Visit note: radio-controlled firefighting robot kit

The customer packs construction kits for a large toy manufacturer, which reopens the price every spring. They need a tracked firefighting robot that a child of eight or over builds from bricks, beams and pins: helmeted head, air tank, one arm with a water nozzle (a dummy), one with a gripping claw. Volume is 50,000 a year.

**Price.** EUR 8.90 ex works without handset, charging lead and packing, falling 3 % a year.

**Must fit**
- Their 8 mm system: studs 4.8 across and 1.7 high, plates 3.2, bricks 9.6, pin holes 4.9 with counterbores 6.2 x 0.8, cross axles 4.7 over the tips with 1.8 arms, clip bars 3.2, gears of module 1.
- Their 2.4 GHz handset, and their USB lead, which ends in a two-pole JST XH plug.
- The range's data sheet: 3.7 V, 2.6 W for driving, 0.4 hours on a charge.

**Targets**
- At most 200 wide, 180 long and 220 high (mm), with the arms hanging or held forward; at most 500 g.
- At least 0.2 m/s on a floor, and up a 10 degree ramp.
- It stays upright when the stick is thrown from forward to reverse, and survives a jammed track with the stick held.
- The shoulders can be posed in steps of 15 degrees or finer. The arms keep their pose with 5 g in the claw.
- The child needs no tools, and at most 20 N for any one connection. Everything the child builds comes apart again.
- EN 71-1 and EN IEC 62115. The battery can't be reached without a screwdriver.

**Use.** Indoors, on wood, tile and short carpet.

**Our side.** We mould plastics and rubber, make tools, mill, turn, stamp, print and assemble. Suppliers cover electronics, batteries, springs, die casting, sintered parts, textiles and packaging.

---

## What the robot has to push, hold and survive

- **Ramp:** 500 g weighs 4.9 N, so 10 degrees takes 0.85 N plus track drag.
- **Shoulder:** I put a whole 40 g arm (estimate) at the elbow, 48 mm out, and 5 g at the claw tip, 97 mm out: 19 + 5 = 24 mN m.
- **Elbow:** a 12 g forearm (estimate) at 24 mm and 5 g at 49 mm give 5 mN m.
- **Price:** it allows few motors and few materials.

## Where the drive and battery live

| Option | Result |
|---|---|
| A motor in each track, battery in the body | Leads cross joints that the child takes apart; three cases to close |
| One closed box, lying | 43 mm high, so the body needs 45 mm more of beams above it |
| **One closed box, standing** | 48 wide, 88 high, 43 deep; it is also the robot's spine |

The standing box has studs in front for the waist and neck, and pin holes in its sides and top for the chest. Four screws close it over the cell.

## Gearing for the ramp

The motors are N20 cans: 8500 rpm and 0.55 mN m at work. The sprocket has six teeth for 12 mm links, so it moves 72 mm a turn and pulls at a 12 mm radius.

| Train | Speed | Pull of both tracks |
|---|---|---|
| 44/10 x 22/10 = 9.7 to 1 | 1.05 m/s | 0.7 N: too little |
| **44/10 x 44/10 x 22/10 = 42.6 to 1** | 0.24 m/s | 0.55 x 42.6 x 0.75 / 12 x 2 = 2.9 N |

The gears are module 0.5, in acetal; the two middle ones on each side turn on 1.5 mm steel pins. One moulding, the back of the box, sets all their centres. Plain bearings suit the price; the fastest gear turns in them at 8500 / 4.4 = 1930 rpm.

## Tracks that don't hang on the drive axle

A rubber belt must be stretched, which loads the drive axle all the time. Clipped links run slack, so I use 19 a side, with no tensioner.

If the track hung on the drive axle alone, half of 4.9 N would act 28 mm outside the box: 69 N mm, or 10 MPa in the cross section, for as long as the toy stands on a shelf. Acetal creeps under that. So each frame is held by a pin in the box's side, and by a block that a cross member ties to the box's foot.

The axle then carries only the drive. At stall a track pulls 60 / 12 = 5 N, 13 mm outside its bearing in the outer upright: 65 N mm over 6.7 mm³ is 9.7 MPa in bending. The twist of 60 N mm comes on top, but the controller ends a stall after 2 s.

## Arms that stay where a child puts them

Driven arms would need more motors, gears, leads and motor bridges. The brief asks only for poses, so at this price the arms, head and claw are set by hand.

- **Shoulder:** a friction pin gives about 30 mN m new and 5 worn, against 24 needed. A click spring in a turntable gives about 80 mN m (estimate), in 30 steps of 12 degrees.
- **Elbow:** the friction pin is enough when new. It has springy prongs and a tight band at the root of each leg.
- **Head:** a springy pin in a brick on the box.
- **Claw:** two clips on 3.2 mm bars.

## Materials and processes

| Pieces | Material | Process | What it asks of the shape |
|---|---|---|---|
| Bricks, beams, panels, wheels, case | ABS | Injection moulding | 0.6 degrees of draft; holes cored from both sides or by slides |
| Pins, axles, links, gears, turntables, click springs | Acetal | Injection moulding | Pins and axles lie in the tool, so its halves form slots and arms |
| Gear shafts | Steel | Bought dowel pins, 12 mm long and, cut to order, 40 mm | Closed bores with a lead-in |
| Board | FR4 | Etched and reflowed; sockets and switch then soldered in | Lead sockets on the back, switch and charge socket in front |
| Hose | TPE | Bought | Two cuffs, pushed in |

Studs grip by 0.04 mm. ABS shrinks about 0.5 % and acetal about 2 %, so bricks hold that fit better in ABS. Acetal springs and slides better, so most pieces that snap or turn on others are made of it.

The track needs 38 x 50,000 = 1.9 million links a year. One cavity at 20 s a shot would run 10,600 hours, more than a year has; eight take 1,320.

## Current, leads and a child's mistakes

- **Cell:** 300 mAh at 3.7 V is 1.11 Wh. At 2.6 W it lasts 0.43 hours.
- **Worst current:** two stalled motors and the siren take 2 x 0.62 + 0.23 = 1.5 A, or 1.7 A from a full cell at 4.2 V, through a plug rated 2 A with 24 AWG wire; how warm it gets on the cell's 28 AWG lead is to be tested.
- **Jam:** above 0.4 A for 2 s the controller rests that motor for 10 s. The average is 3.7 x 0.62 x 2/12 = 0.4 W.
- **Reversal:** at stall the tracks could pull 10 N, over twice the robot's weight. With the centre of gravity about 90 mm up (estimate) and the front wheels 32 mm ahead, 0.36 g tips it. Both arms straight out move the centre 2 x 40 x 48 / 420 = 9 mm forward and, from hanging, as far up; then 23 / 99 = 0.23 g does. So the controller coasts for 0.2 s, then raises the power over 0.3 s.
- **Plugs:** on a motor's output the 16 ohm speaker would take 3.7² / 16 = 0.86 W, against its 0.5 W. It therefore has a three-pole plug. The siren loads it as much while switched on, 4.2² / 16 = 1.1 W with a full cell, so the controller must keep it on for at most 45 % of the time. The motors' plugs are alike; swapped, they only make the robot drive the wrong way.
- **Pin holes:** those beside the cell's leads are blind, so no axle can be pushed into them.

All wires stay in the box. The charge socket lies behind a chest panel that swings up, and the off switch just below it.

## Building it twice: factory, then child

The factory lays speaker and hubs in the case's back, moves the gears into mesh and pushes their three shafts in from the side. Motors and gear cover follow. Cell, slider and board go in the front, the leads are plugged in with the halves side by side, and the case is screwed shut.

The child builds the track frames, cross member, waist, neck, air tank and chest, closes the chains, then adds head, arms and hose. For service, the child's pieces come off the box first; then four screws open it.

## Check against the brief

| Target | Verdict |
|---|---|
| 200 x 180 x 220 mm | Met: 168 wide (175 with the claw thrown open), about 162 long with an arm straight out, 197 high |
| 500 g | 420 g estimated; to be weighed |
| 0.2 m/s | Met by calculation: 0.24 |
| 10 degree ramp | Pull met, 2.9 N against 0.85 N; track drag and grip (friction of 0.18 needed) to be tested on wood, tile and short carpet |
| 3.7 V, 2.6 W, 0.4 h | Voltage and power met: a 3.7 V cell, and 2 x 0.35 A x 3.7 V = 2.6 W; time to be tested: 0.43 h at 2.6 W and 0.41 h with the logic's 30 mA, but only if the cell gives its full 300 mAh. With the siren's 0.23 A on for 45 % of the time, about 22 minutes: if the 0.4 hours must cover that, which I have yet to ask you, or if the test falls short, the cell must be larger |
| Upright on reversal; jam | To be tested, the reversal with both arms out; both rest on the controller's program |
| Shoulder steps of 15 degrees | Met: 12 |
| Pose with 5 g | Shoulder 80 against 24 mN m, elbow 30 against 5, but at most 5 N x 2.45 mm = 12 once its pin is eased as in the next row: to be tested. Missed once the elbow's band is worn: 5 against 5 leaves nothing over |
| No tools, 20 N, comes apart again | A single pin about 12 N in and 15 N out (estimate); a piece on several pins takes more if it is pushed on straight; to be tested. Missed by the sum: two pins take 24 N in and 30 N out. The turntable base sits on four, so all pins, long ones too, must be eased to 20 / 4 = 5 N each, in and out; whether they then still hold the track frames and arms has to be tested. The forces of studs, cross axles, track links and clips have yet to be worked out |
| System, handset and lead | Sizes met: studs 4.8 x 1.7, plates 3.2, bricks 9.6, pin holes 4.9 with 6.2 x 0.8, axles 4.7 with 1.8 arms, bars 3.2, turntable teeth of module 1, two-pole XH socket; radio link to be tested |
| EN 71-1, EN IEC 62115 | To be tested; the cell is behind screws |
| EUR 8.90, 3 % a year | Not costed: tools for 81 shapes, plastic, bought parts and factory work have to be added up before release. Two motors, hand-set joints, plain bearings and two main plastics serve it |

If an elbow's band wears, its friction falls to about 5 mN m and a loaded claw may droop. The brief wants the pose kept, so the elbow needs a click spring like the shoulder's; its room beside the forearm and its cost have to be worked out.

Weak spots that I accept:
- Chain wear can't be taken up.
- The hose limits the right shoulder to about 160 degrees.
- There are 81 moulded shapes, and stud and axle fits need tools held to about 0.01 mm.

The model that follows still has the old elbows and the stiff pins. Both hold up its release, because each misses something you asked for.

design.py (build123d, millimetres) builds the pieces and their assembly, and ends with product, the parts list, where each made piece names the folder of its shop programs. Its other words: bodies: what moves as one, the first standing still; joins: how the copies of a body hold; joints: a tree, each at 0 in the pose drawn; flexible: thin and springy; couples: gears, screws, belts and cables; rolls: how it runs on the floor; cables: drawn only; order: each copy with the way it comes from, and how far; show: about six seconds of the product at work; along: threaded on before the wire is fixed; slings: cloth or cord fast to two bodies; bends: pressed aside as the other moves; yearly: how many are made in a year; spec: the ratings, loads, sizes and flows of such a product; drives: what moves each axis; tools: tool points with their payload. Part 1 of 3:

FILE: design.py
"""Firefighting robot, built from a radio-controlled kit of studded bricks, beams and pins.

Z is up and the robot faces -Y; its own left is +X.
"""
import math
from collections import defaultdict
from contextlib import contextmanager
from functools import cache

from build123d import *


# The common 8 mm stud-and-pin brick system: every mating face has these sizes.
# Studs and cross axles grip only if their moulds are held to about 0.01, as brick moulds are.
PITCH, PLATE, BRICK = 8, 3.2, 9.6
PLAY = 0.1  # off each side of a piece
GRIP, CLUTCH = 0.02, 0.04  # interference of a cross axle, and of a stud
DRAFT = 0.6
SLOPE = math.tan(math.radians(DRAFT))
STUD_D, STUD_H, BAR_D = 4.8, 1.7, 3.2
WALL, ROOF = 1.5, 1.1
TUBE_D, POST_D, STUD_WALL = PITCH * math.sqrt(2) - STUD_D + CLUTCH, PITCH - STUD_D + CLUTCH, WALL + CLUTCH / 2
BEAM_W, BEAM_T, THIN_T = 7.4, 7.8, 3.9
HOLE_D, CBORE_D, CBORE, LEAD_IN = 4.9, 6.2, 0.8, 0.15
SOCKET = BEAM_T - CBORE  # a pin's lip springs open at this depth
AXLE_D, AXLE_ARM = 4.7, 1.8
PIN_D, PIN_BORE, COLLAR_D, LIP_D, PIN_SLOT = 4.8, 3.2, 5.9, 5.3, 1.2
PRONG, LIP_W = 6.4, 2.4  # length of a pin's prongs, and width of the ribs and lips on their backs
RIB_D, JOINT_D, NECK_D = HOLE_D + 0.06, HOLE_D + 0.2, HOLE_D + 0.3  # over the friction ribs of plain, joint and neck pins, before the hole bends them in
BAND_D, BAND_L = HOLE_D + 0.04, 1.2  # the joint pins' friction bands
BEND = math.degrees(math.atan2(4, 3))  # bent beams close a 3-4-5 triangle
ROUND_2, ROUND_4 = PITCH - PLAY, 2 * PITCH - PLAY  # radii of the round pieces

# Tracks
TRACK_X, WHEEL_Z, WHEEL_Y = 52, 16, (-32, 0, 32)
DRIVE_Y, DRIVE_Z = 8, 48
LINK_PITCH, LINK_W, LINK_BAR_D, KNUCKLE_R = 12, 38, 2.4, 2.3
HOOK_D, HOOK_AT = LINK_BAR_D + 0.2, LINK_PITCH - 0.1  # pulled taut, a link has the sprocket's pitch
SHOE_IN, SHOE_OUT, GROUSER = 3.6, 5, 6  # from the line of the hinges
RAIL_IN, RAIL_OUT, CHEEK_IN, CHEEK_OUT = 1.6, 3.9, 4.1, 5.3
WHEEL_R = WHEEL_Z - GROUSER - KNUCKLE_R
DISC_R, DISC_BACK = 12, 1.6
SPROCKET_TEETH, SPROCKET_R, SPROCKET_TURN = 6, 13.6, 31.7
CAM_THROW = 1.5 * PITCH
CHAIN_START = -35.7
CHAIN = [0] * 6 + [45.5, 113.5, 126.8, 127, 127.3, 151.7, 211.7, 216.3, 216.4, 216.4, 216.8, 251.8, 319.8]  # heading of each link

# Power box; its pieces share one origin, at the foot of the seam, with Y up the box and Z forward
BOX_Z, SEAM_Y = 40, 4
BOX_W, BOX_L, SPINE_W, SPINE_L, CASE = 48, 88, 32, 72, 1.4
LEDGE, SPINE, BACK = 16, 27.2, 16  # from the seam
SWITCH_AT, SWITCH_TRAVEL, CHARGE_AT, LAMP_AT = 48, 2, 64, 58.5
SEAM_JOG, SEAM_LOW, SEAM_HIGH = 4, 36, 74  # in the side walls the seam steps back toward the foot and forward toward the head
RECESS, SLIDER_FLANGE, OVERTRAVEL = 1.6, (8.8, 11.4), 0.4
HIP_HOLES_AT = 64
FRONT_SIDE_HOLES = [(8, 12), (HIP_HOLES_AT, 12), (HIP_HOLES_AT, 4)]
HIP_POCKET, HIP_CAP_W = (1.5, 5.9), 8  # the blind end of the hips' pin holes: the room for a pin's lips, and the width over its walls
BACK_SIDE_HOLES = [(56, -4), (56, -12)]
TOP_HOLE_X, FRONT_TOP_HOLES, BACK_TOP_HOLES = 16, (4, 12, 20), (-4, -12)
BEARING_W, JOURNAL_D = 10, 7
CASE_SCREWS = [(x, y) for x in (-19, 19) for y in (22.8, 75.4)]
COVER_SCREWS = [(0, 12.8), (0, 52)]
BOARD_SCREWS = [(-10.4, 40.4), (9.5, 76.5)]
SCREW_D, PILOT_D, PILOT_DEEP, BOSS_D = 2.2, 1.7, 9, 4.6
SPIGOT_D, SPIGOT_L, WELL_D, HEAD_SEAT = 3.6, 1.2, 4.8, 2.8  # each screw boss is a dowel too
BOARD_W, BOARD_FROM, BOARD_TO, BOARD_T, BOARD_FACE = 27, 37.5, 80.4, 1.2, 19
WIRE_D, AERIAL_PAD = 0.9, (4.4, 78.4)  # 28 AWG
XH, PH, ZH = (7.4, 5.75, 7), (5.9, 4.5, 6), (4.5, 3.5, 4.5)  # two-pole sockets of these JST series
PH_MATED, ZH_MATED, PH_PITCH, ZH_PITCH = 8, 5.6, 2, 1.5
ZH_3 = (ZH[0] + ZH_PITCH, *ZH[1:])  # the speaker's socket has three poles, the middle one empty, so that its lead and a motor's can't be swapped
CELL_SOCKET, MOTOR_SOCKET, SPEAKER_SOCKET = (9.4, 66), (8, 60.8), (-8.4, 77.6)  # on the back of the board
CELL, CELL_AT = (20, 30, 6), 19  # 602030 pouch cell
SPEAKER_D, SPEAKER_T, SPEAKER_AT = 20, 3.5, 70

# Gear train, one a side: 44/10 x 44/10 x 22/10 = 42.6 to 1
# Tooth force opens a mesh by 0.1 of bearing play at most, which leaves the last one a contact ratio of 1.2.
MODULE, PINION, WHEEL, OUTPUT, SHIFT, OUTPUT_SHIFT = 0.5, 10, 44, 22, 0.35, 0.15
BACKLASH = 0.1  # all of it comes off the wheels, so that the pinions keep tips 0.17 wide
FIRST_T, WHEEL_T, MOTOR_PINION_L, PINION_L, FIRST_L, GEAR_L, SHAFT_D = 2, 2.5, 2.8, 3.5, 14, 8, 1.5
RUN, FIT, FLOAT = 0.2, 0.1, 0.15  # clearance at large, in the gears' bearings, and at each end of a gear
HUB_AT, HUB_DOWN = DRIVE_Z - BOX_Z, DRIVE_Y - SEAM_Y
PINION_D, STAGE, LAST_STAGE = MODULE * (PINION + 2 + 2 * SHIFT), MODULE * (PINION + WHEEL) / 2, 8.2
SECOND_AT = HUB_AT + math.sqrt(LAST_STAGE**2 - HUB_DOWN**2)
FIRST_AT = SECOND_AT + STAGE
MOTOR_AT = FIRST_AT + STAGE
FIRST_X, SECOND_X, HUB_X, MOTOR_X = 0.1, 11.5, 14.6, 4.4
OUTPUT_X, COLLAR_X = (16.1, 19.5), 20.9  # the hub's teeth lie between its two bearings
FIRST_SHAFT, SECOND_SHAFT, SECOND_SHAFT_X, RIB, EYE, SHAFT_MOUTH = 40, 12, 10.2, 1.2, 2, 0.3  # the case's side walls shut the shafts in
MOTOR_W, MOTOR_T, MOTOR_L, MOTOR_SHAFT_D = 12, 10, 15, 1  # N20 can
COVER_TOP, COVER_W, COVER_Y = 13.4, 32, (1.8, 56)

# Body
HIP_Z, TOP_Z, SHOULDER_Z = 104, 156, 132
SIDE_X = 40
DIAGONAL = 3 * PITCH / math.sqrt(2)
CHEST_Y, CHEST_Z = -3 * PITCH - DIAGONAL, TOP_Z - DIAGONAL
PANEL_L, PANEL_HOLES, PANEL_DROP = 56, 16, 20  # the chest panel's links hang 20 degrees down
PANEL_EDGE = (19.7, -6.6)  # across the panel, and out of its face
LIP_ROOM, LIP_POCKET = 2.8, (4, 1.2)  # behind a panel's sockets a pin's lips spring open under the skin: radius, and a pocket's width and length
GRILLE_W, GRILLE_SPAN, GRILLE_FOOT, GRILLE_RIBS = 17.6, (8, 14.6), -4.6, 5
SLOPE_LIP = BRICK - 1.6
HOLE_UP = 5.8  # a brick's cross hole, above its foot
BRIM_R = 19.6
RACK_Y = (40, 48)

# Arms, and how they are set
ARM_X, FAIRING_HOLE, ELBOW_DOWN, ELBOW_BACK = 62, 18, 48, 4
FAIRING_H = 2 * PITCH - 2 * PLAY
FAIRING_EDGE = FAIRING_HOLE + PITCH / 2
ELBOW_HOLE_BACK, ELBOW_WINDOW = 8.4, 1.4
ELBOW_PINS = [(ELBOW_HOLE_BACK, -32), (0.4, -40)]
TURNTABLE_TEETH = 28
CLICKS, CLICK_CREST, CLICK_ROOT, CLICK_PRELOAD = 30, 10.3, 10.75, 0.25  # the shoulders click in steps of 12 degrees
LEAF_R, LEAF_T, LEAF_H, LEAF_ROOT, LEAF_SWEEP = 9.5, 1.1, 6, 43, 78
NOSE_LEAD = 1.6  # a ramp on each nose, over which the turntable bends the leaves in as it is pushed on
SWING = {1: 17, -1: 55}  # upper arms, forward from hanging
DROOP = {1: 6, -1: 13}  # forearms, below level
HEAD_TURN = 5
FINGER_TURN, FINGER_UP = (-38, 5), (4, 1.5)  # outer and inner
FINGER_TIP, FINGER_W, CLIP_W, HANDLE_EAR, CLIP_SQUEEZE = 13, 6.4, 3.2, 2, 0.3
NOZZLE_R, NOZZLE_L, NOZZLE_FLOOR = 8.6, 14.3, 10
HOSE_D, HOSE_BORE = 6.6, 3.4
HOSE_WAY = [(-56, 9, 92), (-49, 26, 84), (-49, 52, 88), (-48, 49, 101), (-46, 33, 100)]

SIDES = {1: "left", -1: "right"}
THROUGH = (-BEAM_T / 2, BEAM_T / 2)
X, Y, Z = Vector(1, 0, 0), Vector(0, 1, 0), Vector(0, 0, 1)
FOOT = (Align.CENTER, Align.CENTER, Align.MIN)


# ---------------------------------------------------------------- features that many pieces share


def at(point, z=Z, x=None):
    """A place, by its origin and the ways that its Z and X point."""
    z = Vector(z)
    return Location(Plane(Vector(point), x_dir=x or (Y if abs(z.X) > 0.9 else X), z_dir=z))


def row(count, y=0):
    return [(PITCH * k, y) for k in range(count)]


def grid(nx, ny):
    return [(PITCH * (i - (nx - 1) / 2), PITCH * (j - (ny - 1) / 2)) for i in range(nx) for j in range(ny)]


def polar(radius, angle):
    return radius * math.cos(math.radians(angle)), radius * math.sin(math.radians(angle))


def box(x, y, z, mode=Mode.ADD):
    """A block between the limits x, y and z."""
    with Locations((sum(x) / 2, sum(y) / 2, sum(z) / 2)):
        Box(abs(x[1] - x[0]), abs(y[1] - y[0]), abs(z[1] - z[0]), mode=mode)


def drafted(x, y, z, mode=Mode.ADD):
    """The same with draft: it has its full size at the first z."""
    with BuildSketch(Plane.XY.offset(z[0])) as plan:
        with Locations((sum(x) / 2, sum(y) / 2)):
            Rectangle(abs(x[1] - x[0]), abs(y[1] - y[0]))
    extrude(plan.sketch, z[1] - z[0], taper=DRAFT, mode=mode)


def rib(x, y, z, lead=0):
    """A drafted rib that has its size at its free end, the second z; a chamfer there leads in what is laid beside it."""
    way = math.copysign(1, z[1] - z[0])
    shoulder = z[1] - way * lead
    grow = SLOPE * abs(shoulder - z[0])
    with BuildPart(mode=Mode.PRIVATE) as part:
        drafted((min(x) - grow, max(x) + grow), (min(y) - grow, max(y) + grow), (z[0], shoulder))
        if lead:
            extrude(part.faces().sort_by(Axis.Z, reverse=way > 0)[0], lead, taper=45)
    add(part.part)


def posts(points, d, z, mode=Mode.ADD):
    """Round posts or cored holes with draft: they are d across at the first z."""
    height = abs(z[1] - z[0])
    with Locations(*[at((*p, z[0]), Z if z[1] > z[0] else -Z) for p in points]):
        Cone(d / 2, d / 2 - SLOPE * height, height, align=FOOT, mode=mode)


def rods(places, d, length, mode=Mode.ADD):
    with Locations(*places):
        Cylinder(d / 2, length, align=FOOT, mode=mode)


def studs(points, z):
    rods([(*p, z) for p in points], STUD_D, STUD_H)


def mouths(places, depth=SOCKET):
    """Pin holes with one counterbore and a lead-in; each place lies on the face, with Z into the piece."""
    r, wide = HOLE_D / 2, CBORE_D / 2
    with BuildPart(mode=Mode.PRIVATE) as core:
        turned([(0, 0), (wide, 0), (wide - 0.02, CBORE), (r + LEAD_IN, CBORE), (r, CBORE + LEAD_IN), (r, depth), (0, depth)])
    add([place * core.part for place in places], mode=Mode.SUBTRACT)


def pin_holes(places, length=BEAM_T):
    """Pin holes, counterbored at both ends; each place is the middle of one."""
    places = [p if isinstance(p, Location) else Pos(*p) for p in places]
    mouths([p * Rot(turn, 0, 0) * Pos(0, 0, -length / 2) for p in places for turn in (0, 180)], length / 2)


def cross(d=AXLE_D, arm=AXLE_ARM):
    with BuildSketch() as section:
        Rectangle(d + 1, arm)
        Rectangle(arm, d + 1)
        Circle(d / 2, mode=Mode.INTERSECT)
    return section.sketch


def cross_holes(places, depth):
    """Straight holes that grip a cross axle, as slides core them; each place lies on the face, with Z into the piece."""
    for place in places:
        extrude(place * cross(AXLE_D - GRIP, AXLE_ARM + 0.04), depth, mode=Mode.SUBTRACT)


def cross_cores(places, depth, grips_at):
    """The same with draft, as the halves of a mould core them: they grip hardest at this depth."""
    wider = 2 * SLOPE * grips_at
    for place in places:
        extrude(place * cross(AXLE_D - 3 * GRIP + wider, AXLE_ARM + wider), depth, taper=DRAFT, mode=Mode.SUBTRACT)


def cross_bores(points, z):
    """Cross holes right through, cored from both ends."""
    half = (z[1] - z[0]) / 2
    cross_cores([at((*p, end), way) for p in points for end, way in zip(z, (Z, -Z))], half, half)


def slab(plan, thick=BEAM_T, mode=Mode.ADD):
    """A plan, drafted both ways from its middle."""
    extrude(plan, thick / 2, both=True, taper=DRAFT, mode=mode)


def arms(*corners):
    """The plan of a beam that runs through these corners."""
    with BuildSketch() as plan:
        for a, b in zip(corners, corners[1:]):
            SlotCenterPoint(((a[0] + b[0]) / 2, (a[1] + b[1]) / 2), b, BEAM_W)
    return plan.sketch


def spur(module, teeth, shift=0, thinned=BACKLASH):
    """An involute gear of 20 degrees, with a tooth on X."""
    pressure = math.radians(20)
    pitch = module * teeth / 2
    base, tip, root = pitch * math.cos(pressure), pitch + module * (1 + shift), pitch - module * (1.35 - shift)

    def flank(r, tooth, side):
        roll = math.acos(min(base / r, 1))
        half = (math.pi / 2 + 2 * shift * math.tan(pressure) - thinned / module) / teeth + math.tan(pressure) - pressure - math.tan(roll) + roll
        return polar(r, 360 * tooth / teeth + side * math.degrees(half))

    foot, edges = max(base, root), []
    for k in range(teeth):
        for side in (-1, 1):
            edges.append(Edge.make_three_point_arc(*[flank(r, k, side) for r in (foot, (foot + tip) / 2, tip)]))
            if root < foot:
                edges.append(Edge.make_line(flank(root, k, side), flank(foot, k, side)))
        edges += [Edge.make_line(flank(tip, k, -1), flank(tip, k, 1)), Edge.make_line(flank(root, k, 1), flank(root, k + 1, -1))]
    return Face(Wire(edges))


def turned(points, mode=Mode.ADD):
    """A profile of (radius, z), revolved about Z."""
    with BuildSketch(Plane.XZ) as profile:
        Polygon(*points, align=None)
    revolve(profile.sketch, Axis.Z, mode=mode)


def limits(count, wall=0):
    return -count * PITCH / 2 + PLAY + wall, count * PITCH / 2 - PLAY - wall


def underside(nx, ny, depth):
    """The hollow of a brick, with the pins or tubes that pinch the studs against its walls."""
    drafted(limits(nx, STUD_WALL), limits(ny, STUD_WALL), (0, depth), Mode.SUBTRACT)
    if ny > 1:
        posts(grid(nx - 1, ny - 1), TUBE_D + 2 * SLOPE * depth, (depth, 0))
        posts(grid(nx - 1, ny - 1), STUD_D - 0.2, (0, depth), Mode.SUBTRACT)
    elif nx > 1:
        posts(grid(nx - 1, 1), POST_D + 2 * SLOPE * depth, (depth, 0))


def brick_body(nx, ny, height):
    drafted(limits(nx), limits(ny), (0, height))
    underside(nx, ny, height - ROOF)


# ---------------------------------------------------------------- beams and connectors


def beam(corners, holes, crosses=()):
    with BuildPart() as part:
        slab(arms(*corners))
        pin_holes(holes)
        cross_bores(crosses, THROUGH)
    return part.part


def straight_beam(count):
    return beam([(0, 0), row(count)[-1]], row(count))


def make_beam_2():
    return straight_beam(2)


def make_beam_3():
    return straight_beam(3)


def make_beam_5():
    return straight_beam(5)


def make_beam_6():
    return straight_beam(6)


def make_beam_7():
    return straight_beam(7)


def make_beam_9():
    return straight_beam(9)


def make_l_beam():
    short = [(0, PITCH), (0, 2 * PITCH)]
    return beam([short[-1], (0, 0), row(5)[-1]], row(5) + short)


def make_bent_beam():
    short = [polar(k * PITCH, 180 - BEND) for k in (1, 2)]
    return beam([short[-1], (0, 0), row(7)[-1]], row(7) + short)


def make_double_bent_beam():
    diagonal = [polar(k * PITCH, 225) for k in (1, 2, 3)]
    upright = [(-DIAGONAL, -DIAGONAL - k * PITCH) for k in (1, 2)]
    return beam([upright[-1], diagonal[-1], (0, 0), row(7)[-1]], row(7) + diagonal + upright[:1], upright[1:])


def make_quarter_ellipse():
    """A thin L beam whose two ends are tied by an arc."""
    short, long = [(0, PITCH), (0, 2 * PITCH)], row(5)
    with BuildPart() as part:
        with BuildSketch():
            add(arms(short[-1], (0, 0), long[-1]))
            SlotArc(Edge.make_three_point_arc(short[-1], (19, 13), long[-1]), BEAM_W - 0.4)
        extrude(amount=THIN_T / 2, both=True)
        pin_holes(long + short, THIN_T)
    return part.part


def make_cam_plate():
    """A thin egg-shaped plate with a cross hole in each end."""
    small, side = BEAM_W / 2, THIN_T / 2
    flank = math.degrees(math.acos((ROUND_2 - small) / CAM_THROW))
    (bx, by), (sx, sy) = polar(ROUND_2, flank), polar(small, flank)
    with BuildPart() as part:
        with BuildSketch():
            with BuildLine():
                ThreePointArc((bx, by), (-ROUND_2, 0), (bx, -by))
                ThreePointArc((CAM_THROW + sx, -sy), (CAM_THROW + small, 0), (CAM_THROW + sx, sy))
                for s in SIDES:
                    Line((bx, s * by), (CAM_THROW + sx, s * sy))
            make_face()
        extrude(amount=side, both=True)
        for s in SIDES:  # cored from both faces
            turned([(small, s * side), (small + 0.1, s * (side - 1)), (ROUND_2 - WALL - 0.1, s * (side - 1)), (ROUND_2 - WALL, s * side)], Mode.SUBTRACT)
        cross_holes([Pos(x, 0, -side) for x in (0, CAM_THROW)], THIN_T)
    return part.part


def stem_beam(head):
    """A foot of three holes and a head with holes at these x, on a stem whose holes lie across theirs."""
    ends = {-2 * PITCH: (-PITCH, 0, PITCH), 2 * PITCH: head}
    with BuildPart() as part:
        with BuildSketch() as plan:
            for y, holes in ends.items():
                add(arms((holes[0], y), (holes[-1], y)))
            Rectangle(BEAM_T, 4 * PITCH)
        slab(plan.sketch)
        pin_holes([(x, y) for y, holes in ends.items() for x in holes])
        pin_holes([at((0, y, 0), X) for _, y in grid(1, 3)])
    return part.part


def make_i_beam():
    return stem_beam((-PITCH, 0, PITCH))


def make_j_beam():
    # it stands under the track's shoes; its head has no front arm, so that the slack run hangs free
    return stem_beam((0, PITCH))


def cross_bar(count, keyed=()):
    """A beam with a cross socket in each end."""
    end = limits(count)[1]
    with BuildPart() as part:
        with BuildSketch() as plan:
            Rectangle(2 * end, BEAM_W)
        slab(plan.sketch)
        chamfer([e for e in part.edges().filter_by(Axis.X) if e.center().Y > 0 and abs(e.center().Z) > 1], 1)
        pin_holes([p for p in grid(count - 2, 1) if p[0] not in keyed])
        cross_bores([(x, 0) for x in keyed], THROUGH)
        cross_holes([at((s * end, 0, 0), -s * X) for s in SIDES], PITCH)
    return part.part


def make_cross_bar_7():
    return cross_bar(7, (-TOP_HOLE_X, TOP_HOLE_X))


def make_cross_bar_9():
    return cross_bar(9)


def make_cross_block_2():
    """A cross hole along Z and, one pitch away, a pin hole along Y."""
    with BuildPart() as part:
        with BuildSketch() as plan:
            SlotCenterPoint((PITCH, 0), (0, 0), BEAM_T)
        slab(plan.sketch, BEAM_W)
        with BuildSketch(Plane.XZ) as side:
            SlotCenterPoint((0, 0), (PITCH, 0), BEAM_W + 0.1)
        extrude(side.sketch, PITCH, both=True, mode=Mode.INTERSECT)
        cross_bores([(0, 0)], THROUGH)
        pin_holes([at((PITCH, 0, 0), Y)])
    return part.part


FLUTE_W, FLUTE_L, FLUTE_DEEP = 2, 5.8, 0.6


def flutes(places):
    """The shallow slot beside a block's cross hole; each place lies on the face, with Z into the piece and Y along the hole."""
    with BuildSketch() as flute:
        SlotOverall(FLUTE_L, FLUTE_W, rotation=90)
    for place in places:
        extrude(place * flute.sketch, FLUTE_DEEP, mode=Mode.SUBTRACT)


def make_cross_block_3():
    with BuildPart() as part:
        with BuildSketch() as plan:
            SlotCenterToCenter(2 * PITCH, BEAM_T)
        slab(plan.sketch)
        cross_bores([(s * PITCH, 0) for s in SIDES], THROUGH)
        pin_holes([at((0, 0, 0), Y)])
        flutes([at((s * PITCH, t * BEAM_T / 2, 0), -t * Y) for s in SIDES for t in SIDES])
    return part.part


def make_twin_block():
    """A cross hole along Y and, one pitch away, two pin holes along Z."""
    holes, r = [(PITCH, s * PITCH / 2) for s in SIDES], BEAM_T / 2
    with BuildPart() as part:
        with BuildSketch() as plan:
            add(arms(*holes))
            with Locations((PITCH, 0)):
                Rectangle(PITCH + r + 1, BEAM_T, align=(Align.MAX, Align.CENTER))
        slab(plan.sketch)
        with BuildSketch(Plane.XZ) as side:
            SlotCenterPoint((PITCH, 0), (0, 0), BEAM_T)
        extrude(side.sketch, 2 * PITCH, both=True, mode=Mode.INTERSECT)
        pin_holes(holes)
        cross_holes([at((0, -r, 0), Y)], BEAM_T)
        flutes([at((0, 0, t * r), -t * Z) for t in SIDES])
    return part.part


def connector(ways):
    """A hub along Z with an axle socket pointing each of these ways."""
    reach = limits(3)[1]
    with BuildPart() as part:
        with BuildSketch() as hub:
            Circle(BEAM_T / 2)
        slab(hub.sketch)
        rods([at(way * 1.6, way, Z) for way in ways], BEAM_W - 0.2, reach - 1.6)
        cross_holes([at(way * reach, -way, Z) for way in ways], PITCH)
        if len(ways) > 1:
            pin_holes([(0, 0)])
        else:
            cross_bores([(0, 0)], THROUGH)
    return part.part


def make_corner_connector():
    return connector([X, Y])


def make_tee_connector():
    return connector([X])


def make_sleeve():
    with BuildPart() as part:
        with BuildSketch() as plan:
            Circle(BEAM_T / 2)
            with PolarLocations(BEAM_T / 2 + 1.1, 4, 45):
                Circle(1.6, mode=Mode.SUBTRACT)
        slab(plan.sketch, 2 * PITCH - 2 * PLAY)
        cross_bores([(0, 0)], limits(2))
    return part.part


def bush(length):
    rim, waist, end = BEAM_W / 2, BEAM_W / 2 - 0.3, length / 2
    with BuildPart() as part:
        turned([(0, -end), (rim, -end), (rim, 1 - end), (waist, 1.3 - end), (waist, end - 1.3), (rim, end - 1), (rim, end), (0, end)])
        cross_holes([Pos(0, 0, -end)], length)
    return part.part


def make_bush():
    return bush(BEAM_T)


def make_half_bush():
    return bush(THIN_T)


# ---------------------------------------------------------------- pins and axles


def backs(profile, way):
    """A ridge of (diameter, z) on each side of a pin, where its slots let it give."""
    with BuildPart(mode=Mode.PRIVATE) as ridges:
        turned([(d / 2, way * z) for d, z in profile])
        box((-PITCH, PITCH), (-LIP_W / 2, LIP_W / 2), (0, way * 2 * PITCH), Mode.INTERSECT)
    add(ridges.part)


def pin_slot(start, end, way):
    with BuildSketch(Plane.XZ) as slot:
        with Locations((0, way * (start + end) / 2)):
            SlotOverall(end - start, PIN_SLOT, rotation=90)
    extrude(slot.sketch, PITCH, both=True, mode=Mode.SUBTRACT)


def pin_leg(length, way, rib_d=RIB_D, band=False):
    """One leg of a friction pin, from its collar at z = 0. The shank is under the hole's size; two prongs carry a friction rib and a lip each.
    The lips bend them 0.23, with 6 N each: ramps of 33 and 40 degrees take a leg in with about 12 N and out with 15."""
    end, sunk = length - PLAY, PIN_D - 0.6
    catch, root, lip = end - CBORE, length - PRONG, max(LIP_D, rib_d + 0.2)
    neck = [(PIN_D, CBORE)]
    if band:
        land = CBORE + BAND_L
        neck, root = [(BAND_D, CBORE), (BAND_D, land), (PIN_D, land + 0.3)], land + 0.6
    shank = [(PIN_BORE, 0), (COLLAR_D, 0), (COLLAR_D, CBORE), *neck, (PIN_D, end - 0.3), (PIN_D - 0.3, end), (PIN_BORE, end)]
    turned([(d / 2, way * z) for d, z in shank])
    backs([(sunk, catch - 4), (RIB_D, catch - 3), (rib_d, catch), (lip, catch + 0.2), (lip, catch + 0.3), (PIN_D - 0.15, end), (sunk, end)], way)
    pin_slot(root, length + PIN_SLOT, way)
    if length > PITCH:  # the first beam on a long leg is held by two more ribs, over a window, with 6 to 12 N
        window = CBORE + 0.4, root - 1.2
        middle = sum(window) / 2
        backs([(sunk, middle - 1.5), (RIB_D, middle - 0.5), (RIB_D, middle + 0.5), (sunk, middle + 1.5)], way)
        pin_slot(*window, way)


def friction_pin(length, rib_d=RIB_D, band=False):
    with BuildPart() as part:
        pin_leg(PITCH, -1, rib_d, band)
        pin_leg(length, 1, rib_d, band)
    return part.part


def make_pin():
    return friction_pin(PITCH)


def make_mid_pin():
    return friction_pin(1.5 * PITCH)


def make_long_pin():
    return friction_pin(2 * PITCH)


def make_joint_pin():
    # its prongs spring against the hole, and a closed band at the root of each leg is tight in it: it turns with about 30 mN m, and with 5 if the band wears
    return friction_pin(PITCH, JOINT_D, band=True)


def axle_pin(rib_d):
    with BuildPart() as part:
        pin_leg(PITCH, -1, rib_d)
        rods([(0, 0, -CBORE)], HOLE_D - 1, CBORE)
        extrude(cross(), PITCH - 2 * PLAY)
        chamfer(part.faces().sort_by(Axis.Z)[-1].edges().filter_by(GeomType.CIRCLE), 0.4)
    return part.part


def make_axle_pin():
    return axle_pin(RIB_D)


def make_neck_pin():
    # its ribs rise toward the lips, so that the prongs spring against the hole with 5 N each
    return axle_pin(NECK_D)


def make_stud_pin():
    with BuildPart() as part:
        pin_leg(PITCH, -1)
        turned([(PIN_BORE / 2 - 0.1, 0), (STUD_D / 2, 0), (STUD_D / 2, STUD_H), (PIN_BORE / 2 - 0.1, STUD_H)])
    return part.part


def axle(count, head=False):
    start, end, r = PLAY, count * PITCH - PLAY, AXLE_D / 2 + 0.1
    with BuildPart() as part:
        extrude(Pos(0, 0, start) * cross(), end - start)
        turned([(0, start), (r - 0.6, start), (r, start + 0.6), (r, end - 0.6), (r - 0.6, end), (0, end)], Mode.INTERSECT)
        if head:
            rods([(0, 0, -PLAY)], COLLAR_D, CBORE + PLAY)
    return part.part


def make_axle_2():
    return axle(2)


def make_axle_3():
    return axle(3)


def make_axle_4():
    return axle(4)


def make_axle_5():
    return axle(5)


def make_axle_6():
    return axle(6)


def make_wheel_axle():
    return axle(3, head=True)


# ---------------------------------------------------------------- tracks


def link_web(x, profile):
    """A web under a link's shoe, between the limits x."""
    with BuildPart() as web:
        drafted(x, (-PITCH, 2 * LINK_PITCH), (SHOE_IN, -PITCH))
        extrude(profile, LINK_W, both=True, mode=Mode.INTERSECT)
    return web.part


HOOK_RELIEF = (HOOK_AT + 0.2, HOOK_AT + 1.25)  # frees the outer jaw of each hook, so that it can spring over the bar


def make_track_link():
    """The bar lies on X; the hooks, one pitch along Y, snap over the next link's bar. Z points out of the loop."""
    front, rear, notch, r = 0.7, LINK_PITCH - 0.7, 2.7, KNUCKLE_R
    holes = [(s * PITCH, LINK_PITCH / 2) for s in SIDES]
    with BuildSketch(Plane.YZ) as cheek:
        Polygon((-r, 0), (0, -r), (2.4, -r), (4.4, -4.6), (7, -4.6), (9, -1), (9.2, SHOE_IN), (-r - 0.1, SHOE_IN), align=None)
        fillet(cheek.vertices().group_by(Axis.Y)[0], 1.2)
    with BuildSketch(Plane.YZ) as rail:
        Polygon((notch + 0.2, -r), (LINK_PITCH + r, -r), (LINK_PITCH + r + 0.1, SHOE_IN), (notch, SHOE_IN), align=None)
        fillet(rail.vertices().group_by(Axis.Y)[0].sort_by(Axis.X)[-1], r - 0.1)
        with Locations((HOOK_AT, -r)):
            Rectangle(LINK_BAR_D - 0.6, 2 * r, mode=Mode.SUBTRACT)
    with BuildPart() as part:
        box((-LINK_W / 2, LINK_W / 2), (front, rear), (SHOE_IN, SHOE_OUT))
        for s in SIDES:
            for y in (front + 1.4, rear - 2.6):
                box((s * (CHEEK_OUT + RUN), s * LINK_W / 2), (y, y + 1.2), (SHOE_OUT, GROUSER))
            box((s * RAIL_OUT, s * (CHEEK_OUT + RUN)), (LINK_PITCH - notch + 0.1, rear), (SHOE_IN, SHOE_OUT), Mode.SUBTRACT)
            box((s * CHEEK_IN, s * CHEEK_OUT), (-r - 0.1, front), (SHOE_IN, SHOE_OUT - 0.5))
            add(link_web((s * CHEEK_IN, s * CHEEK_OUT), cheek.sketch))
            add(link_web((s * RAIL_IN, s * RAIL_OUT), rail.sketch))
            drafted((s * (RAIL_OUT - 0.4), s * (CHEEK_IN + 0.4)), (notch + 0.2, 8.4), (SHOE_IN, 0.1 - r))
        box((-CHEEK_IN, CHEEK_IN), (-r, notch), (SHOE_IN, SHOE_OUT), Mode.SUBTRACT)
        box((-RAIL_OUT, RAIL_OUT), (rear, LINK_PITCH + r + 0.1), (SHOE_IN, SHOE_OUT))
        for y in (4, 7.4, 11.4):
            box((-RAIL_OUT + 0.5, RAIL_OUT - 0.5), (y, y + 1.2), (SHOE_OUT, GROUSER - 0.4))
        rods([(*p, SHOE_OUT) for p in holes], 6.6, GROUSER - SHOE_OUT - 0.2)
        rods([(*p, SHOE_IN) for p in holes], HOLE_D, GROUSER, Mode.SUBTRACT)
        rods([at((-CHEEK_IN - 0.4, 0, 0), X)], LINK_BAR_D, 2 * CHEEK_IN + 0.8)
        rods([at((-CHEEK_IN, HOOK_AT, 0), X)], HOOK_D, 2 * CHEEK_IN, Mode.SUBTRACT)
        box((-CHEEK_IN, CHEEK_IN), HOOK_RELIEF, (0, SHOE_IN), Mode.SUBTRACT)
    return part.part


def drum(radius):
    """A wheel's rim, web and hub."""
    hub, rim, side = BEAM_W / 2, radius - 1.3, BEAM_T / 2
    turned([(0, -side), (hub - 0.1, -side), (hub, -1), (rim - 0.1, -1), (rim, -side), (radius - 0.06, -side), (radius, 0),
            (radius - 0.06, side), (rim, side), (rim - 0.1, 1), (hub, 1), (hub - 0.1, side), (0, side)])
    cross_bores([(0, 0)], THROUGH)


def make_road_wheel():
    with BuildPart() as part:
        drum(WHEEL_R)
    return part.part


def make_wheel_disc():
    with BuildPart() as part:
        turned([(0, 0), (BEAM_W / 2, 0), (BEAM_W / 2, DISC_BACK), (DISC_R, DISC_BACK), (DISC_R, 2.9), (4.6, 2.9), (4.6, THIN_T), (0, THIN_T)])
        cross_holes([Pos()], THIN_T)
    return part.part


def make_sprocket():
    """Its teeth run between the links' rails and pull on their bars; a gap lies on X. The flanks stand within 8 degrees of square to a link, so they don't lift it."""
    pitch_r, gap = LINK_PITCH / 2 / math.sin(math.pi / SPROCKET_TEETH), LINK_BAR_D / 2 + RUN
    with BuildPart() as part:
        with BuildSketch():
            Circle(SPROCKET_R)
            Circle(WHEEL_R - 0.6, mode=Mode.SUBTRACT)
            with PolarLocations(pitch_r, SPROCKET_TEETH):
                Circle(gap, mode=Mode.SUBTRACT)
                Polygon((-0.6, -gap + 0.15), (2, -gap - 1.9), (2, gap + 1.9), (-0.6, gap - 0.15), align=None, mode=Mode.SUBTRACT)
        extrude(amount=RAIL_IN - RUN, both=True)
        drum(WHEEL_R + 0.2)
    return part.part


# ---------------------------------------------------------------- panels, shoulders and elbows


def panel_section(wall=0):
    """Flat over the edge beam, then curving back."""
    r, (edge, low) = BEAM_W / 2, PANEL_EDGE
    with BuildSketch(Plane.YZ) as section:
        with BuildLine():
            if wall:
                Polyline((edge - wall, low), (edge - wall, low - 2), (r - 0.72, low - 2), (r - 0.6, r - wall), (7, r - wall))
            else:
                Polyline(PANEL_EDGE, (r, -r), (-r - 0.08, -r), (-r, r - 2))
                RadiusArc((-r, r - 2), (2 - r, r), 2)
                Line((2 - r, r), (7, r))
            TangentArc((7, r - wall), (edge - wall, low), tangent=(1, 0))
        make_face()
    return section.sketch


def curved_panel(grille):
    """Three by seven. The edge beam lies on X, with a pin socket in each end; Z points out of the face."""
    end, r, rim, foot = PANEL_L / 2 - PLAY, BEAM_W / 2, -4.9, -11.1
    holes = [(s * PANEL_HOLES, 2 * PITCH) for s in SIDES]
    with BuildPart() as part:
        drafted((-end, end), (-PITCH, 3 * PITCH), (PANEL_EDGE[1], PITCH))
        extrude(panel_section(), end, both=True, mode=Mode.INTERSECT)
        with BuildPart(mode=Mode.PRIVATE) as room:
            drafted((WALL - end, end - WALL), (0, 3 * PITCH), (-PITCH, r))
            extrude(panel_section(WALL - 0.1), end, both=True, mode=Mode.INTERSECT)
            with Locations(*[(*p, PANEL_EDGE[1] - 2) for p in holes]):
                Cone(BEAM_W / 2 - 0.2, BEAM_W / 2 + 0.8, r + 2 - PANEL_EDGE[1], align=FOOT, mode=Mode.SUBTRACT)
            for s in SIDES:
                drafted((s * (end - SOCKET + 0.1), s * PANEL_L), (-r, r + 0.2), (r, -PITCH), Mode.SUBTRACT)
            if grille:
                drafted((-GRILLE_W / 2 - 1.2, GRILLE_W / 2 + 1.2), (GRILLE_SPAN[0] - 1.2, GRILLE_SPAN[1] + 1.2), (r, -PITCH), Mode.SUBTRACT)
        add(room.part, mode=Mode.SUBTRACT)
        posts(holes, BEAM_W - 0.1, (rim, foot))
        with Locations(*[(*p, rim) for p in holes]):
            Cone(CBORE_D / 2, CBORE_D / 2 + 0.2, r - rim, align=FOOT, mode=Mode.SUBTRACT)
        for face in (rim, foot):
            posts(holes, HOLE_D + 0.05, (face, -PITCH), Mode.SUBTRACT)
        mouths([at((s * end, 0, 0), -s * X) for s in SIDES])
        mouths([at((x, -r - 0.2, 0), Y) for x, _ in grid(5, 1)], SOCKET + 0.3)
        with Locations(*[(x, r - 0.6, r - WALL + 0.1) for x, _ in grid(5, 1)]):
            Box(*LIP_POCKET, LIP_ROOM - (r - WALL + 0.1), align=(Align.CENTER, Align.MIN, Align.MIN), mode=Mode.SUBTRACT)
        for s in SIDES:
            drafted((s * (end - SOCKET + 0.08), s * (end - SOCKET - 1.3)), (-LIP_ROOM, r), (-r, LIP_ROOM), Mode.SUBTRACT)
        if grille:
            drafted((-GRILLE_W / 2, GRILLE_W / 2), GRILLE_SPAN, (GRILLE_FOOT - 2, PITCH), Mode.SUBTRACT)
            with BuildSketch(Plane.XY.offset(r - 0.3)) as steps:
                for s in SIDES:
                    Polygon(*[(s * 14, -r), (s * (end - 1.5), -r), (s * (end - 1.5), 2.4), (s * 18, 2.4)][::s], align=None)
            extrude(steps.sketch, 1, mode=Mode.SUBTRACT)
            with BuildSketch(Plane.XY.offset(PANEL_EDGE[1] + 1)) as corners:  # a shallow field round each hole
                for s in SIDES:
                    Polygon(*[(s * PANEL_L / 2, 11), (s * PANEL_L / 2, 3 * PITCH), (s * 10.4, 3 * PITCH), (s * 10.4, 13), (s * 12.4, 11)][::s], align=None)
            with BuildPart(mode=Mode.PRIVATE) as fields:
                extrude(corners.sketch, 2 * PITCH)
                extrude(Pos(0, 0, -0.5) * panel_section(), PANEL_L, both=True, mode=Mode.SUBTRACT)
            add(fields.part, mode=Mode.SUBTRACT)
    return part.part


def make_curved_panel():
    return curved_panel(False)


def make_chest_panel():
    return curved_panel(True)


def make_grille():
    """A ribbed plug that is pressed into the chest panel's window from behind, in the panel's frame."""
    x, y = (-GRILLE_W / 2 - GRIP / 2, GRILLE_W / 2 + GRIP / 2), (GRILLE_SPAN[0] - GRIP / 2, GRILLE_SPAN[1] + GRIP / 2)
    with BuildPart() as part:
        drafted(x, y, (GRILLE_FOOT - 2, BEAM_W))
        box(x, y, (GRILLE_FOOT, BEAM_W), Mode.INTERSECT)
        extrude(Pos(0, 0, 0.9) * panel_section(GRIP), GRILLE_W, both=True, mode=Mode.INTERSECT)
        with BuildPart(mode=Mode.PRIVATE) as grooves:
            step = (y[1] - y[0]) / (2 * GRILLE_RIBS - 1)
            for k in range(1, GRILLE_RIBS):
                box(x, (y[0] + (2 * k - 1) * step, y[0] + 2 * k * step), (GRILLE_FOOT, BEAM_W))
            extrude(Pos(0, 0, 0.2) * panel_section(GRIP), GRILLE_W, both=True, mode=Mode.SUBTRACT)
        with BuildPart(mode=Mode.PRIVATE) as room:
            drafted((x[0] + ROOF, x[1] - ROOF), (y[0] + ROOF, y[1] - ROOF), (GRILLE_FOOT, BEAM_W))
            extrude(panel_section(ROOF), GRILLE_W, both=True, mode=Mode.INTERSECT)
        add([grooves.part, room.part], mode=Mode.SUBTRACT)
    return part.part


def fairing_section(wall=0):
    r, top, edge = BEAM_W / 2 - wall, FAIRING_H - 0.2 - wall, FAIRING_EDGE - wall
    with BuildSketch(Plane.YZ) as section:
        with BuildLine():
            Polyline((edge - 0.1, 4), (edge, 0), (-r, 0), (0.2 - r, top - 3), (3 - r, top), (5, top))
            ThreePointArc((5, top), (15.6 - 0.55 * wall, 12 - 0.85 * wall), (edge - 0.1, 4))
        make_face()
    return section.sketch


def make_arm_fairing():
    """The front of an upper arm: a curved shell with a pin tube at each end of its inner edge. X runs along the arm."""
    end, wall = PANEL_L / 2 - PLAY, WALL + 0.2
    tubes, holes = [(s * 4 * PITCH, 0) for s in SIDES], [(s * PANEL_HOLES, FAIRING_HOLE) for s in SIDES]
    sockets = [(k * 3 * PITCH, 0) for k in (-1, 0, 1)]
    with BuildPart() as part:
        drafted((-end, end), (-PITCH, 4 * PITCH), (0, 2 * PITCH))
        extrude(fairing_section(), end, both=True, mode=Mode.INTERSECT)
        with BuildPart(mode=Mode.PRIVATE) as steps:  # a shallow field round each hole, and one at each end of the inner edge
            with BuildSketch(Plane.XY.offset(FAIRING_H - 1)) as corners:
                for s in SIDES:
                    Polygon(*[(s * 12, -BEAM_W / 2), (s * PANEL_L / 2, -BEAM_W / 2), (s * PANEL_L / 2, 2.4), (s * 18, 2.4)][::s], align=None)
            extrude(corners.sketch, 1)
            for x, _ in holes:
                box((x - math.copysign(7, x), math.copysign(end, x)), (FAIRING_HOLE - 7, FAIRING_EDGE), (6, FAIRING_H))
            extrude(Pos(0, 0, -0.6) * fairing_section(), end, both=True, mode=Mode.SUBTRACT)
        add(steps.part, mode=Mode.SUBTRACT)
        with BuildPart(mode=Mode.PRIVATE) as room:
            drafted((WALL - end, end - WALL), (-PITCH, 4 * PITCH), (0, 2 * PITCH))
            extrude(fairing_section(wall), end, both=True, mode=Mode.INTERSECT)
            posts(sockets, BEAM_W - 0.4, (FAIRING_H, 0), Mode.SUBTRACT)
            posts(holes, BEAM_W + 0.8, (FAIRING_H, 0), Mode.SUBTRACT)
        add(room.part, mode=Mode.SUBTRACT)
        posts(holes, BEAM_W + 0.4, (0, BEAM_T))
        posts(tubes, BEAM_W + 0.4, (0, FAIRING_H))
        with BuildSketch() as webs:
            for s in SIDES:
                Polygon(*[(s * (end - 1), -1.8), (s * 4 * PITCH, -1.8), (s * (4 * PITCH + 1), 3), (s * (end - 1), 7)][::s], align=None)
        extrude(webs.sketch, FAIRING_H - 2.4, taper=DRAFT)
        posts(holes, CBORE_D + 0.2, (FAIRING_H, BEAM_T), Mode.SUBTRACT)
        pin_holes([(*p, BEAM_T / 2) for p in holes])
        for face, way in ((0, Z), (FAIRING_H, -Z)):
            posts(tubes, HOLE_D + 0.15, (face, FAIRING_H / 2), Mode.SUBTRACT)
            mouths([at((*p, face), way) for p in tubes], 2 * CBORE)
        cross_cores([Pos(*p) for p in sockets], FAIRING_H - 3.4, SOCKET)
    return part.part


def make_turntable_base():
    with BuildPart() as part:
        with BuildSketch() as plan:
            RectangleRounded(2 * PITCH + BEAM_W, 2 * PITCH + BEAM_W, BEAM_W / 2)
        slab(plan.sketch)
        pin_holes(grid(3, 3))
        for face in THROUGH:
            posts(grid(2, 2), BAR_D, (face, 0), Mode.SUBTRACT)
    return part.part


LUG = ARM_X - SIDE_X - PITCH  # from the middle of the turntable to its lug's holes


def make_turntable():
    """A gear of 28 teeth with a lug of three holes, which lies behind the arm's beam."""
    side = BEAM_T / 2
    with BuildPart() as part:
        extrude(spur(1, TURNTABLE_TEETH), side, both=True)
        turned([(0, -side), (13.8, -side), (15.2, 1.4 - side), (15.2, side), (0, side)], Mode.INTERSECT)  # teeth bevelled on one side only
        with BuildSketch(Plane.XY.offset(-side)) as notched:  # the click spring's room
            Polygon(*[polar((CLICK_ROOT, CLICK_CREST)[k % 2], 180 * k / CLICKS) for k in range(2 * CLICKS)], align=None)
        extrude(notched.sketch, BEAM_T - 1.8, taper=DRAFT, mode=Mode.SUBTRACT)
        posts([(0, 0)], BEAM_W + 0.2, (side - 1.8, -side))
        with BuildSketch(Plane.XZ.offset(-PITCH)) as lug:
            with Locations((0, LUG)):
                SlotCenterToCenter(2 * PITCH, PITCH)
            with Locations(*[(s * 3.6, (side + LUG - 1) / 2) for s in SIDES]):
                Rectangle(2, LUG - side + 1)
        slab(lug.sketch)
        pin_holes([(0, 0)])
        pin_holes([at((x, PITCH, LUG), Y) for x, _ in grid(3, 1)])
    return part.part


def make_click_spring():
    # shut in under the turntable and pegged to its base; each of two spokes carries a leaf to either side, so that the four noses click alike both ways, with about 80 mN m
    ring, tip, nose = BEAM_W / 2 + 0.4, CLICK_ROOT + CLICK_PRELOAD, 4
    with BuildSketch() as leaves:
        SlotArc(Edge.make_three_point_arc(*[polar(LEAF_R, k * (LEAF_SWEEP + nose)) for k in (-1, 0, 1)]), LEAF_T)
    with BuildSketch() as tooth:
        Polygon(*[polar(r, a) for r, a in ((LEAF_R, -nose), (CLICK_CREST, -nose), (tip, 0), (CLICK_CREST, nose), (LEAF_R, nose))], align=None)
    with BuildSketch() as spoke:
        with Locations((ring - 1, 0)):
            Rectangle(LEAF_R - ring + 1, BAR_D + 0.6, align=(Align.MIN, Align.CENTER))
    with BuildPart() as part:
        posts([(0, 0)], 2 * (ring + 1.3), (0, LEAF_H))
        for root in (LEAF_ROOT, LEAF_ROOT + 180):
            for plan, turn in ((spoke, 0), (leaves, 0), (tooth, -LEAF_SWEEP), (tooth, LEAF_SWEEP)):
                extrude(Rot(0, 0, root + turn) * plan.sketch, LEAF_H, taper=DRAFT)
        turned([(CLICK_CREST - RUN, LEAF_H), (tip, LEAF_H - NOSE_LEAD), (tip, LEAF_H)], Mode.SUBTRACT)
        posts([(0, 0)], 2 * ring + 0.1, (LEAF_H, 0), Mode.SUBTRACT)
        posts([(s * PITCH / 2, s * PITCH / 2) for s in SIDES], BAR_D - PLAY, (0, -BEAM_T / 2))
    return part.part


def elbow_plate(eye):
    """In the arm's own frame, seen from the side: X backward, Y up the arm."""
    front, rear, top, bottom = -BEAM_T / 2, ELBOW_HOLE_BACK + BEAM_W / 2, -2.5 * PITCH - PLAY, -5.5 * PITCH + PLAY
    sockets = (-3 * PITCH, -4 * PITCH)
    with BuildPart() as part:
        with BuildSketch() as plan:
            Polygon((front, top), (front, bottom + 3), (front + 3, bottom), (rear - 2, bottom), (rear, bottom + 2), (rear, top), align=None)
            if eye:
                SlotCenterPoint((ELBOW_BACK, PITCH - ELBOW_DOWN), (ELBOW_BACK, -ELBOW_DOWN), BEAM_W)
        slab(plan.sketch)
        for face in THROUGH:
            drafted((front + SOCKET - 0.05, front + SOCKET + ELBOW_WINDOW), (sockets[1] - 2.9, sockets[0] + 2.9), (face, 0), Mode.SUBTRACT)
        mouths([at((front, y, 0), X) for y in sockets])
        mouths([at((rear, sockets[0], 0), -X)], PITCH)
        pin_holes(ELBOW_PINS + [(ELBOW_HOLE_BACK - 0.4, -5 * PITCH)] + [(ELBOW_BACK, -ELBOW_DOWN)] * eye)
    return part.part


def make_elbow_link():
    return elbow_plate(True)


def make_elbow_block():
    return elbow_plate(False)


# ---------------------------------------------------------------- bricks


def brick(nx, ny, height, studded=True):
    with BuildPart() as part:
        brick_body(nx, ny, height)
        if studded:
            studs(grid(nx, ny), height)
    return part.part


def make_brick_1x2():
    return brick(2, 1, BRICK)


def make_brick_1x4():
    return brick(4, 1, BRICK)


def make_plate_1x2():
    return brick(2, 1, PLATE)


def make_plate_3x4():
    return brick(4, 3, PLATE)


def make_tile_1x2():
    return brick(2, 1, PLATE, studded=False)


def bored_brick(keyed):
    with BuildPart() as part:
        brick_body(2, 1, BRICK)
        box((-BEAM_W / 2 + 0.3, BEAM_W / 2 - 0.3), limits(1, 1), (HOLE_UP, BRICK - 0.5))
        rods([at((0, limits(1, 1)[0], HOLE_UP), Y)], BEAM_W - 0.6, BEAM_T - 2)
        if keyed:
            cross_holes([at((0, -PITCH / 2, HOLE_UP), Y)], PITCH)
            studs(grid(2, 1), BRICK)
        else:
            pin_holes([at((0, 0, HOLE_UP), Y)])
    return part.part


def make_neck_brick():
    return bored_brick(False)


def make_axle_brick():
    return bored_brick(True)

def make_hinge_brick():
    """Two by two, with an eye two pitches from its middle."""
    with BuildPart() as part:
        brick_body(2, 2, BRICK)
        studs(grid(2, 2), BRICK)
        with BuildSketch() as lug:
            SlotCenterPoint((1.5 * PITCH, 0), (2 * PITCH, 0), BEAM_W)
            with Locations((PITCH - WALL + 0.3, -PITCH), (PITCH - WALL + 0.3, 0)):
                Rectangle(PITCH, PITCH, align=(Align.MAX, Align.MIN), mode=Mode.SUBTRACT)
        extrude(lug.sketch, BEAM_T, taper=DRAFT)
        pin_holes([(2 * PITCH, 0, BEAM_T / 2)])
        drafted((PITCH + 0.4, 1.5 * PITCH - 0.2), (-2.2, 2.2), (0, BEAM_T - WALL), Mode.SUBTRACT)
    return part.part


def make_inverted_slope():
    """Two studs long at its foot and four at its top."""
    foot, top, lip = limits(2)[1], limits(4)[1], SLOPE_LIP
    with BuildPart() as part:
        drafted(limits(4), limits(1), (lip, 0))
        box(limits(4), limits(1), (lip, BRICK))
        with BuildSketch(Plane.XZ):
            Polygon((-foot, 0), (foot, 0), (top, lip), (top, BRICK), (-top, BRICK), (-top, lip), align=None)
        extrude(amount=PITCH, both=True, mode=Mode.INTERSECT)
        underside(2, 1, BRICK - ROOF)
        studs(grid(2, 1), BRICK)
        with BuildPart(mode=Mode.PRIVATE) as pockets:
            drafted(limits(4), limits(1, WALL), (BRICK, 0))
            with BuildSketch(Plane.XZ):
                for s in SIDES:
                    Polygon(*[(s * foot, BRICK), (s * (foot + 0.2), 3), (s * (foot + 1.2), 3), (s * (top - WALL), lip + 0.4), (s * (top - WALL), BRICK)][::s], align=None)
            extrude(amount=PITCH, both=True, mode=Mode.INTERSECT)
        add(pockets.part, mode=Mode.SUBTRACT)
    return part.part


def curved_brick(count, centre, radius):
    """One stud wide; its top is an arc about centre (x, z), falling toward +X."""
    high = centre[1] + radius + 1
    axis = [at((centre[0], -PITCH, centre[1]), Y, -Z)]
    with BuildPart() as part:
        drafted(limits(count), limits(1), (0, high))
        rods(axis, 2 * radius, 2 * PITCH, Mode.INTERSECT)
        with BuildPart(mode=Mode.PRIVATE) as room:
            drafted(limits(count, STUD_WALL), limits(1, STUD_WALL), (0, high))
            rods(axis, 2 * (radius - ROOF), 2 * PITCH, Mode.INTERSECT)
            if count > 1:
                posts([(0, 0)], POST_D + 2 * SLOPE * high, (high, 0), Mode.SUBTRACT)
                drafted((-1.2, 1.2), (-PITCH, PITCH), (high, 0), Mode.SUBTRACT)
        add(room.part, mode=Mode.SUBTRACT)
    return part.part


def make_waist_curve():
    return curved_brick(2, (-8, -20.6), 28)


def make_waist_corner():
    return curved_brick(2, (-24, -9), 35.4)


def make_curved_brick():
    return curved_brick(1, (-4.2, 0), BRICK)


def make_curved_cap():
    return curved_brick(2, (-4, -12.6), 19)


def make_handle_plate():
    """A plate with a clip bar one pitch beside it."""
    end = limits(2)[1]
    with BuildPart() as part:
        box(limits(2), limits(1), (0, PLATE))
        underside(2, 1, PLATE - ROOF)
        studs(grid(2, 1), PLATE)
        rods([at((-end + 1, -PITCH, PLATE / 2), X)], BAR_D, 2 * end - 2)
        for s in SIDES:
            box((s * (end - HANDLE_EAR), s * end), (-PITCH, limits(1)[0]), (0.2, PLATE - 0.2))
            rods([at((s * end, -PITCH, PLATE / 2), -s * X)], STUD_D + 0.6, HANDLE_EAR)
    return part.part


def make_finger():
    """A clip whose two jaws are moulded closer than the bar on Z that they squeeze, and a hollow tip."""
    with BuildPart() as part:
        with BuildSketch():
            Circle(2.8)
            Rectangle(6, 3.4, align=(Align.MIN, Align.CENTER))
            Circle((BAR_D - CLIP_SQUEEZE) / 2, mode=Mode.SUBTRACT)
            Rectangle(FINGER_TIP - PITCH, 1, align=(Align.MIN, Align.CENTER), mode=Mode.SUBTRACT)
            Polygon((0, 1), (-1.3, 1.1), (-3, 2), (-3, -2), (-1.3, -1.1), (0, -1), align=None, mode=Mode.SUBTRACT)
        extrude(amount=CLIP_W / 2, both=True)
        with BuildSketch() as tip:
            with Locations((FINGER_TIP, 0)):
                Rectangle(PITCH, FINGER_W, align=(Align.MAX, Align.CENTER))
        slab(tip.sketch, FINGER_W)
        rods([at((FINGER_TIP, 0, 0), -X)], BAR_D, PITCH - 1.4, Mode.SUBTRACT)
    return part.part


# ---------------------------------------------------------------- round pieces


def notches(radius, width):
    """Gaps in a round piece's foot, for the studs on the diagonals."""
    with PolarLocations(radius - 1, 4, 45):
        Box(3.4, width, STUD_H + 0.1, align=FOOT, mode=Mode.SUBTRACT)


def middle_tube(height):
    posts([(0, 0)], TUBE_D + 2 * SLOPE * height, (height, 0))


def round_2(height):
    with BuildPart() as part:
        studs(grid(2, 2), height)
        rods([(0, 0, height)], 2 * ROUND_2 - 0.4, STUD_H, Mode.INTERSECT)
        posts([(0, 0)], 2 * ROUND_2, (0, height))
        posts([(0, 0)], 2 * (ROUND_2 - 1.3), (0, height - ROOF), Mode.SUBTRACT)
        notches(ROUND_2 - 0.6, STUD_D - CLUTCH)
        middle_tube(height - ROOF)
        cross_bores([(0, 0)], (0, height))
    return part.part


def make_round_plate():
    return round_2(PLATE)


def make_round_brick():
    return round_2(BRICK)


def five_tubes(height):
    ring = [polar(PITCH, a) for a in range(0, 360, 90)]
    middle_tube(height)
    posts(ring, TUBE_D + 2 * SLOPE * height, (height, 0))
    posts(ring, STUD_D - 0.2, (0, height), Mode.SUBTRACT)


def drum_brick():
    posts([(0, 0)], 2 * ROUND_4, (0, BRICK))
    Cone(ROUND_4 - WALL, ROUND_4 - WALL - 0.4, BRICK - ROOF, align=FOOT, mode=Mode.SUBTRACT)
    notches(ROUND_4, STUD_D)
    studs(grid(2, 2), BRICK)


def make_drum_brick():
    with BuildPart() as part:
        drum_brick()
        five_tubes(BRICK - ROOF)
        cross_bores([(0, 0)], (0, BRICK))
    return part.part


HELMET_HOLES = [-Y, X, -X]


def make_helmet_brick():
    """A round brick, four studs across, with pin holes in front and at both sides."""
    inner = ROUND_4 - SOCKET
    with BuildPart() as part:
        drum_brick()
        for way in HELMET_HOLES:
            rods([at(way * inner + Z * HOLE_UP, way)], BEAM_W - 0.6, SOCKET - 0.8)
            with Locations(at(way * (inner + SOCKET / 2 - 0.4) + Z * HOLE_UP, Z, way)):
                Box(SOCKET - 0.8, BEAM_W - 0.6, BRICK - HOLE_UP - 0.5, align=FOOT)
        with Locations((0, 0, STUD_H)):
            Cone(inner + 0.8, inner, BRICK - ROOF - STUD_H, align=FOOT, mode=Mode.SUBTRACT)
        middle_tube(BRICK - ROOF)
        mouths([at(way * ROUND_4 + Z * HOLE_UP, -way) for way in HELMET_HOLES])
        cross_bores([(0, 0)], (0, BRICK))
    return part.part


def make_cross_plate():
    """Four by four, less its corners."""
    with BuildPart() as part:
        for nx, ny in ((4, 2), (2, 4)):
            drafted(limits(nx), limits(ny), (0, PLATE))
        for nx, ny in ((4, 2), (2, 4)):
            drafted(limits(nx, WALL), limits(ny, WALL), (0, PLATE - ROOF), Mode.SUBTRACT)
        five_tubes(PLATE - ROOF)
        studs(grid(2, 2), PLATE)
    return part.part


def make_brim():
    high = 2 * PLATE
    with BuildPart() as part:
        turned([(BRIM_R - WALL, 0), (BRIM_R, 0), (BRIM_R - 0.1, PLATE), (14, high), (0, high), (0, high - ROOF), (13.6, high - ROOF), (BRIM_R - WALL - 0.1, PLATE - 0.6)])
        notches(BRIM_R, STUD_D)
        five_tubes(high - ROOF)
        posts([(0, 0)], STUD_D - 0.2, (0, high - ROOF), Mode.SUBTRACT)
        studs(grid(2, 2), high)
    return part.part


def dome_section(skirt, belly, crown, wall=0):
    """It rises from a skirt, through the belly (r, z), to a flat crown (r, z)."""
    rim, top = (ROUND_4 - wall - 0.05, skirt - 0.2 * wall), (crown[0] - 0.3 * wall, crown[1] - wall)
    with BuildSketch(Plane.XZ) as section:
        with BuildLine():
            Polyline(top, (0, top[1]), (0, 0), (ROUND_4 - wall, 0), rim)
            ThreePointArc(rim, (belly[0] - 0.7 * wall, belly[1] - 0.7 * wall), top)
        make_face()
    return section.sketch


def make_helmet_dome():
    sizes, ring = (2.4, (11, 7), (4.4, BRICK)), [polar(PITCH, a) for a in range(0, 360, 90)]
    with BuildPart() as part:
        revolve(dome_section(*sizes), Axis.Z)
        with BuildPart(mode=Mode.PRIVATE) as room:
            posts([(0, 0)], 2 * ROUND_4, (0, BRICK))
            posts(ring + [(0, 0)], TUBE_D + 2 * SLOPE * BRICK, (BRICK, 0), Mode.SUBTRACT)
            posts(ring + [(0, 0)], STUD_D - 0.2, (0, BRICK))
            revolve(dome_section(*sizes, WALL - 0.1), Axis.Z, mode=Mode.INTERSECT)
        add(room.part, mode=Mode.SUBTRACT)
        notches(ROUND_4, STUD_D)
        studs([(0, 0)], BRICK)
    return part.part


TANK_END = 14.3


def make_tank_dome():
    with BuildPart() as part:
        sizes = 1, (12.6, 9.7), (6, TANK_END)
        revolve(dome_section(*sizes), Axis.Z)
        revolve(dome_section(*sizes, WALL - 0.1), Axis.Z, mode=Mode.SUBTRACT)
        middle_tube(TANK_END - 1)
        cross_bores([(0, 0)], (0, TANK_END))
    return part.part
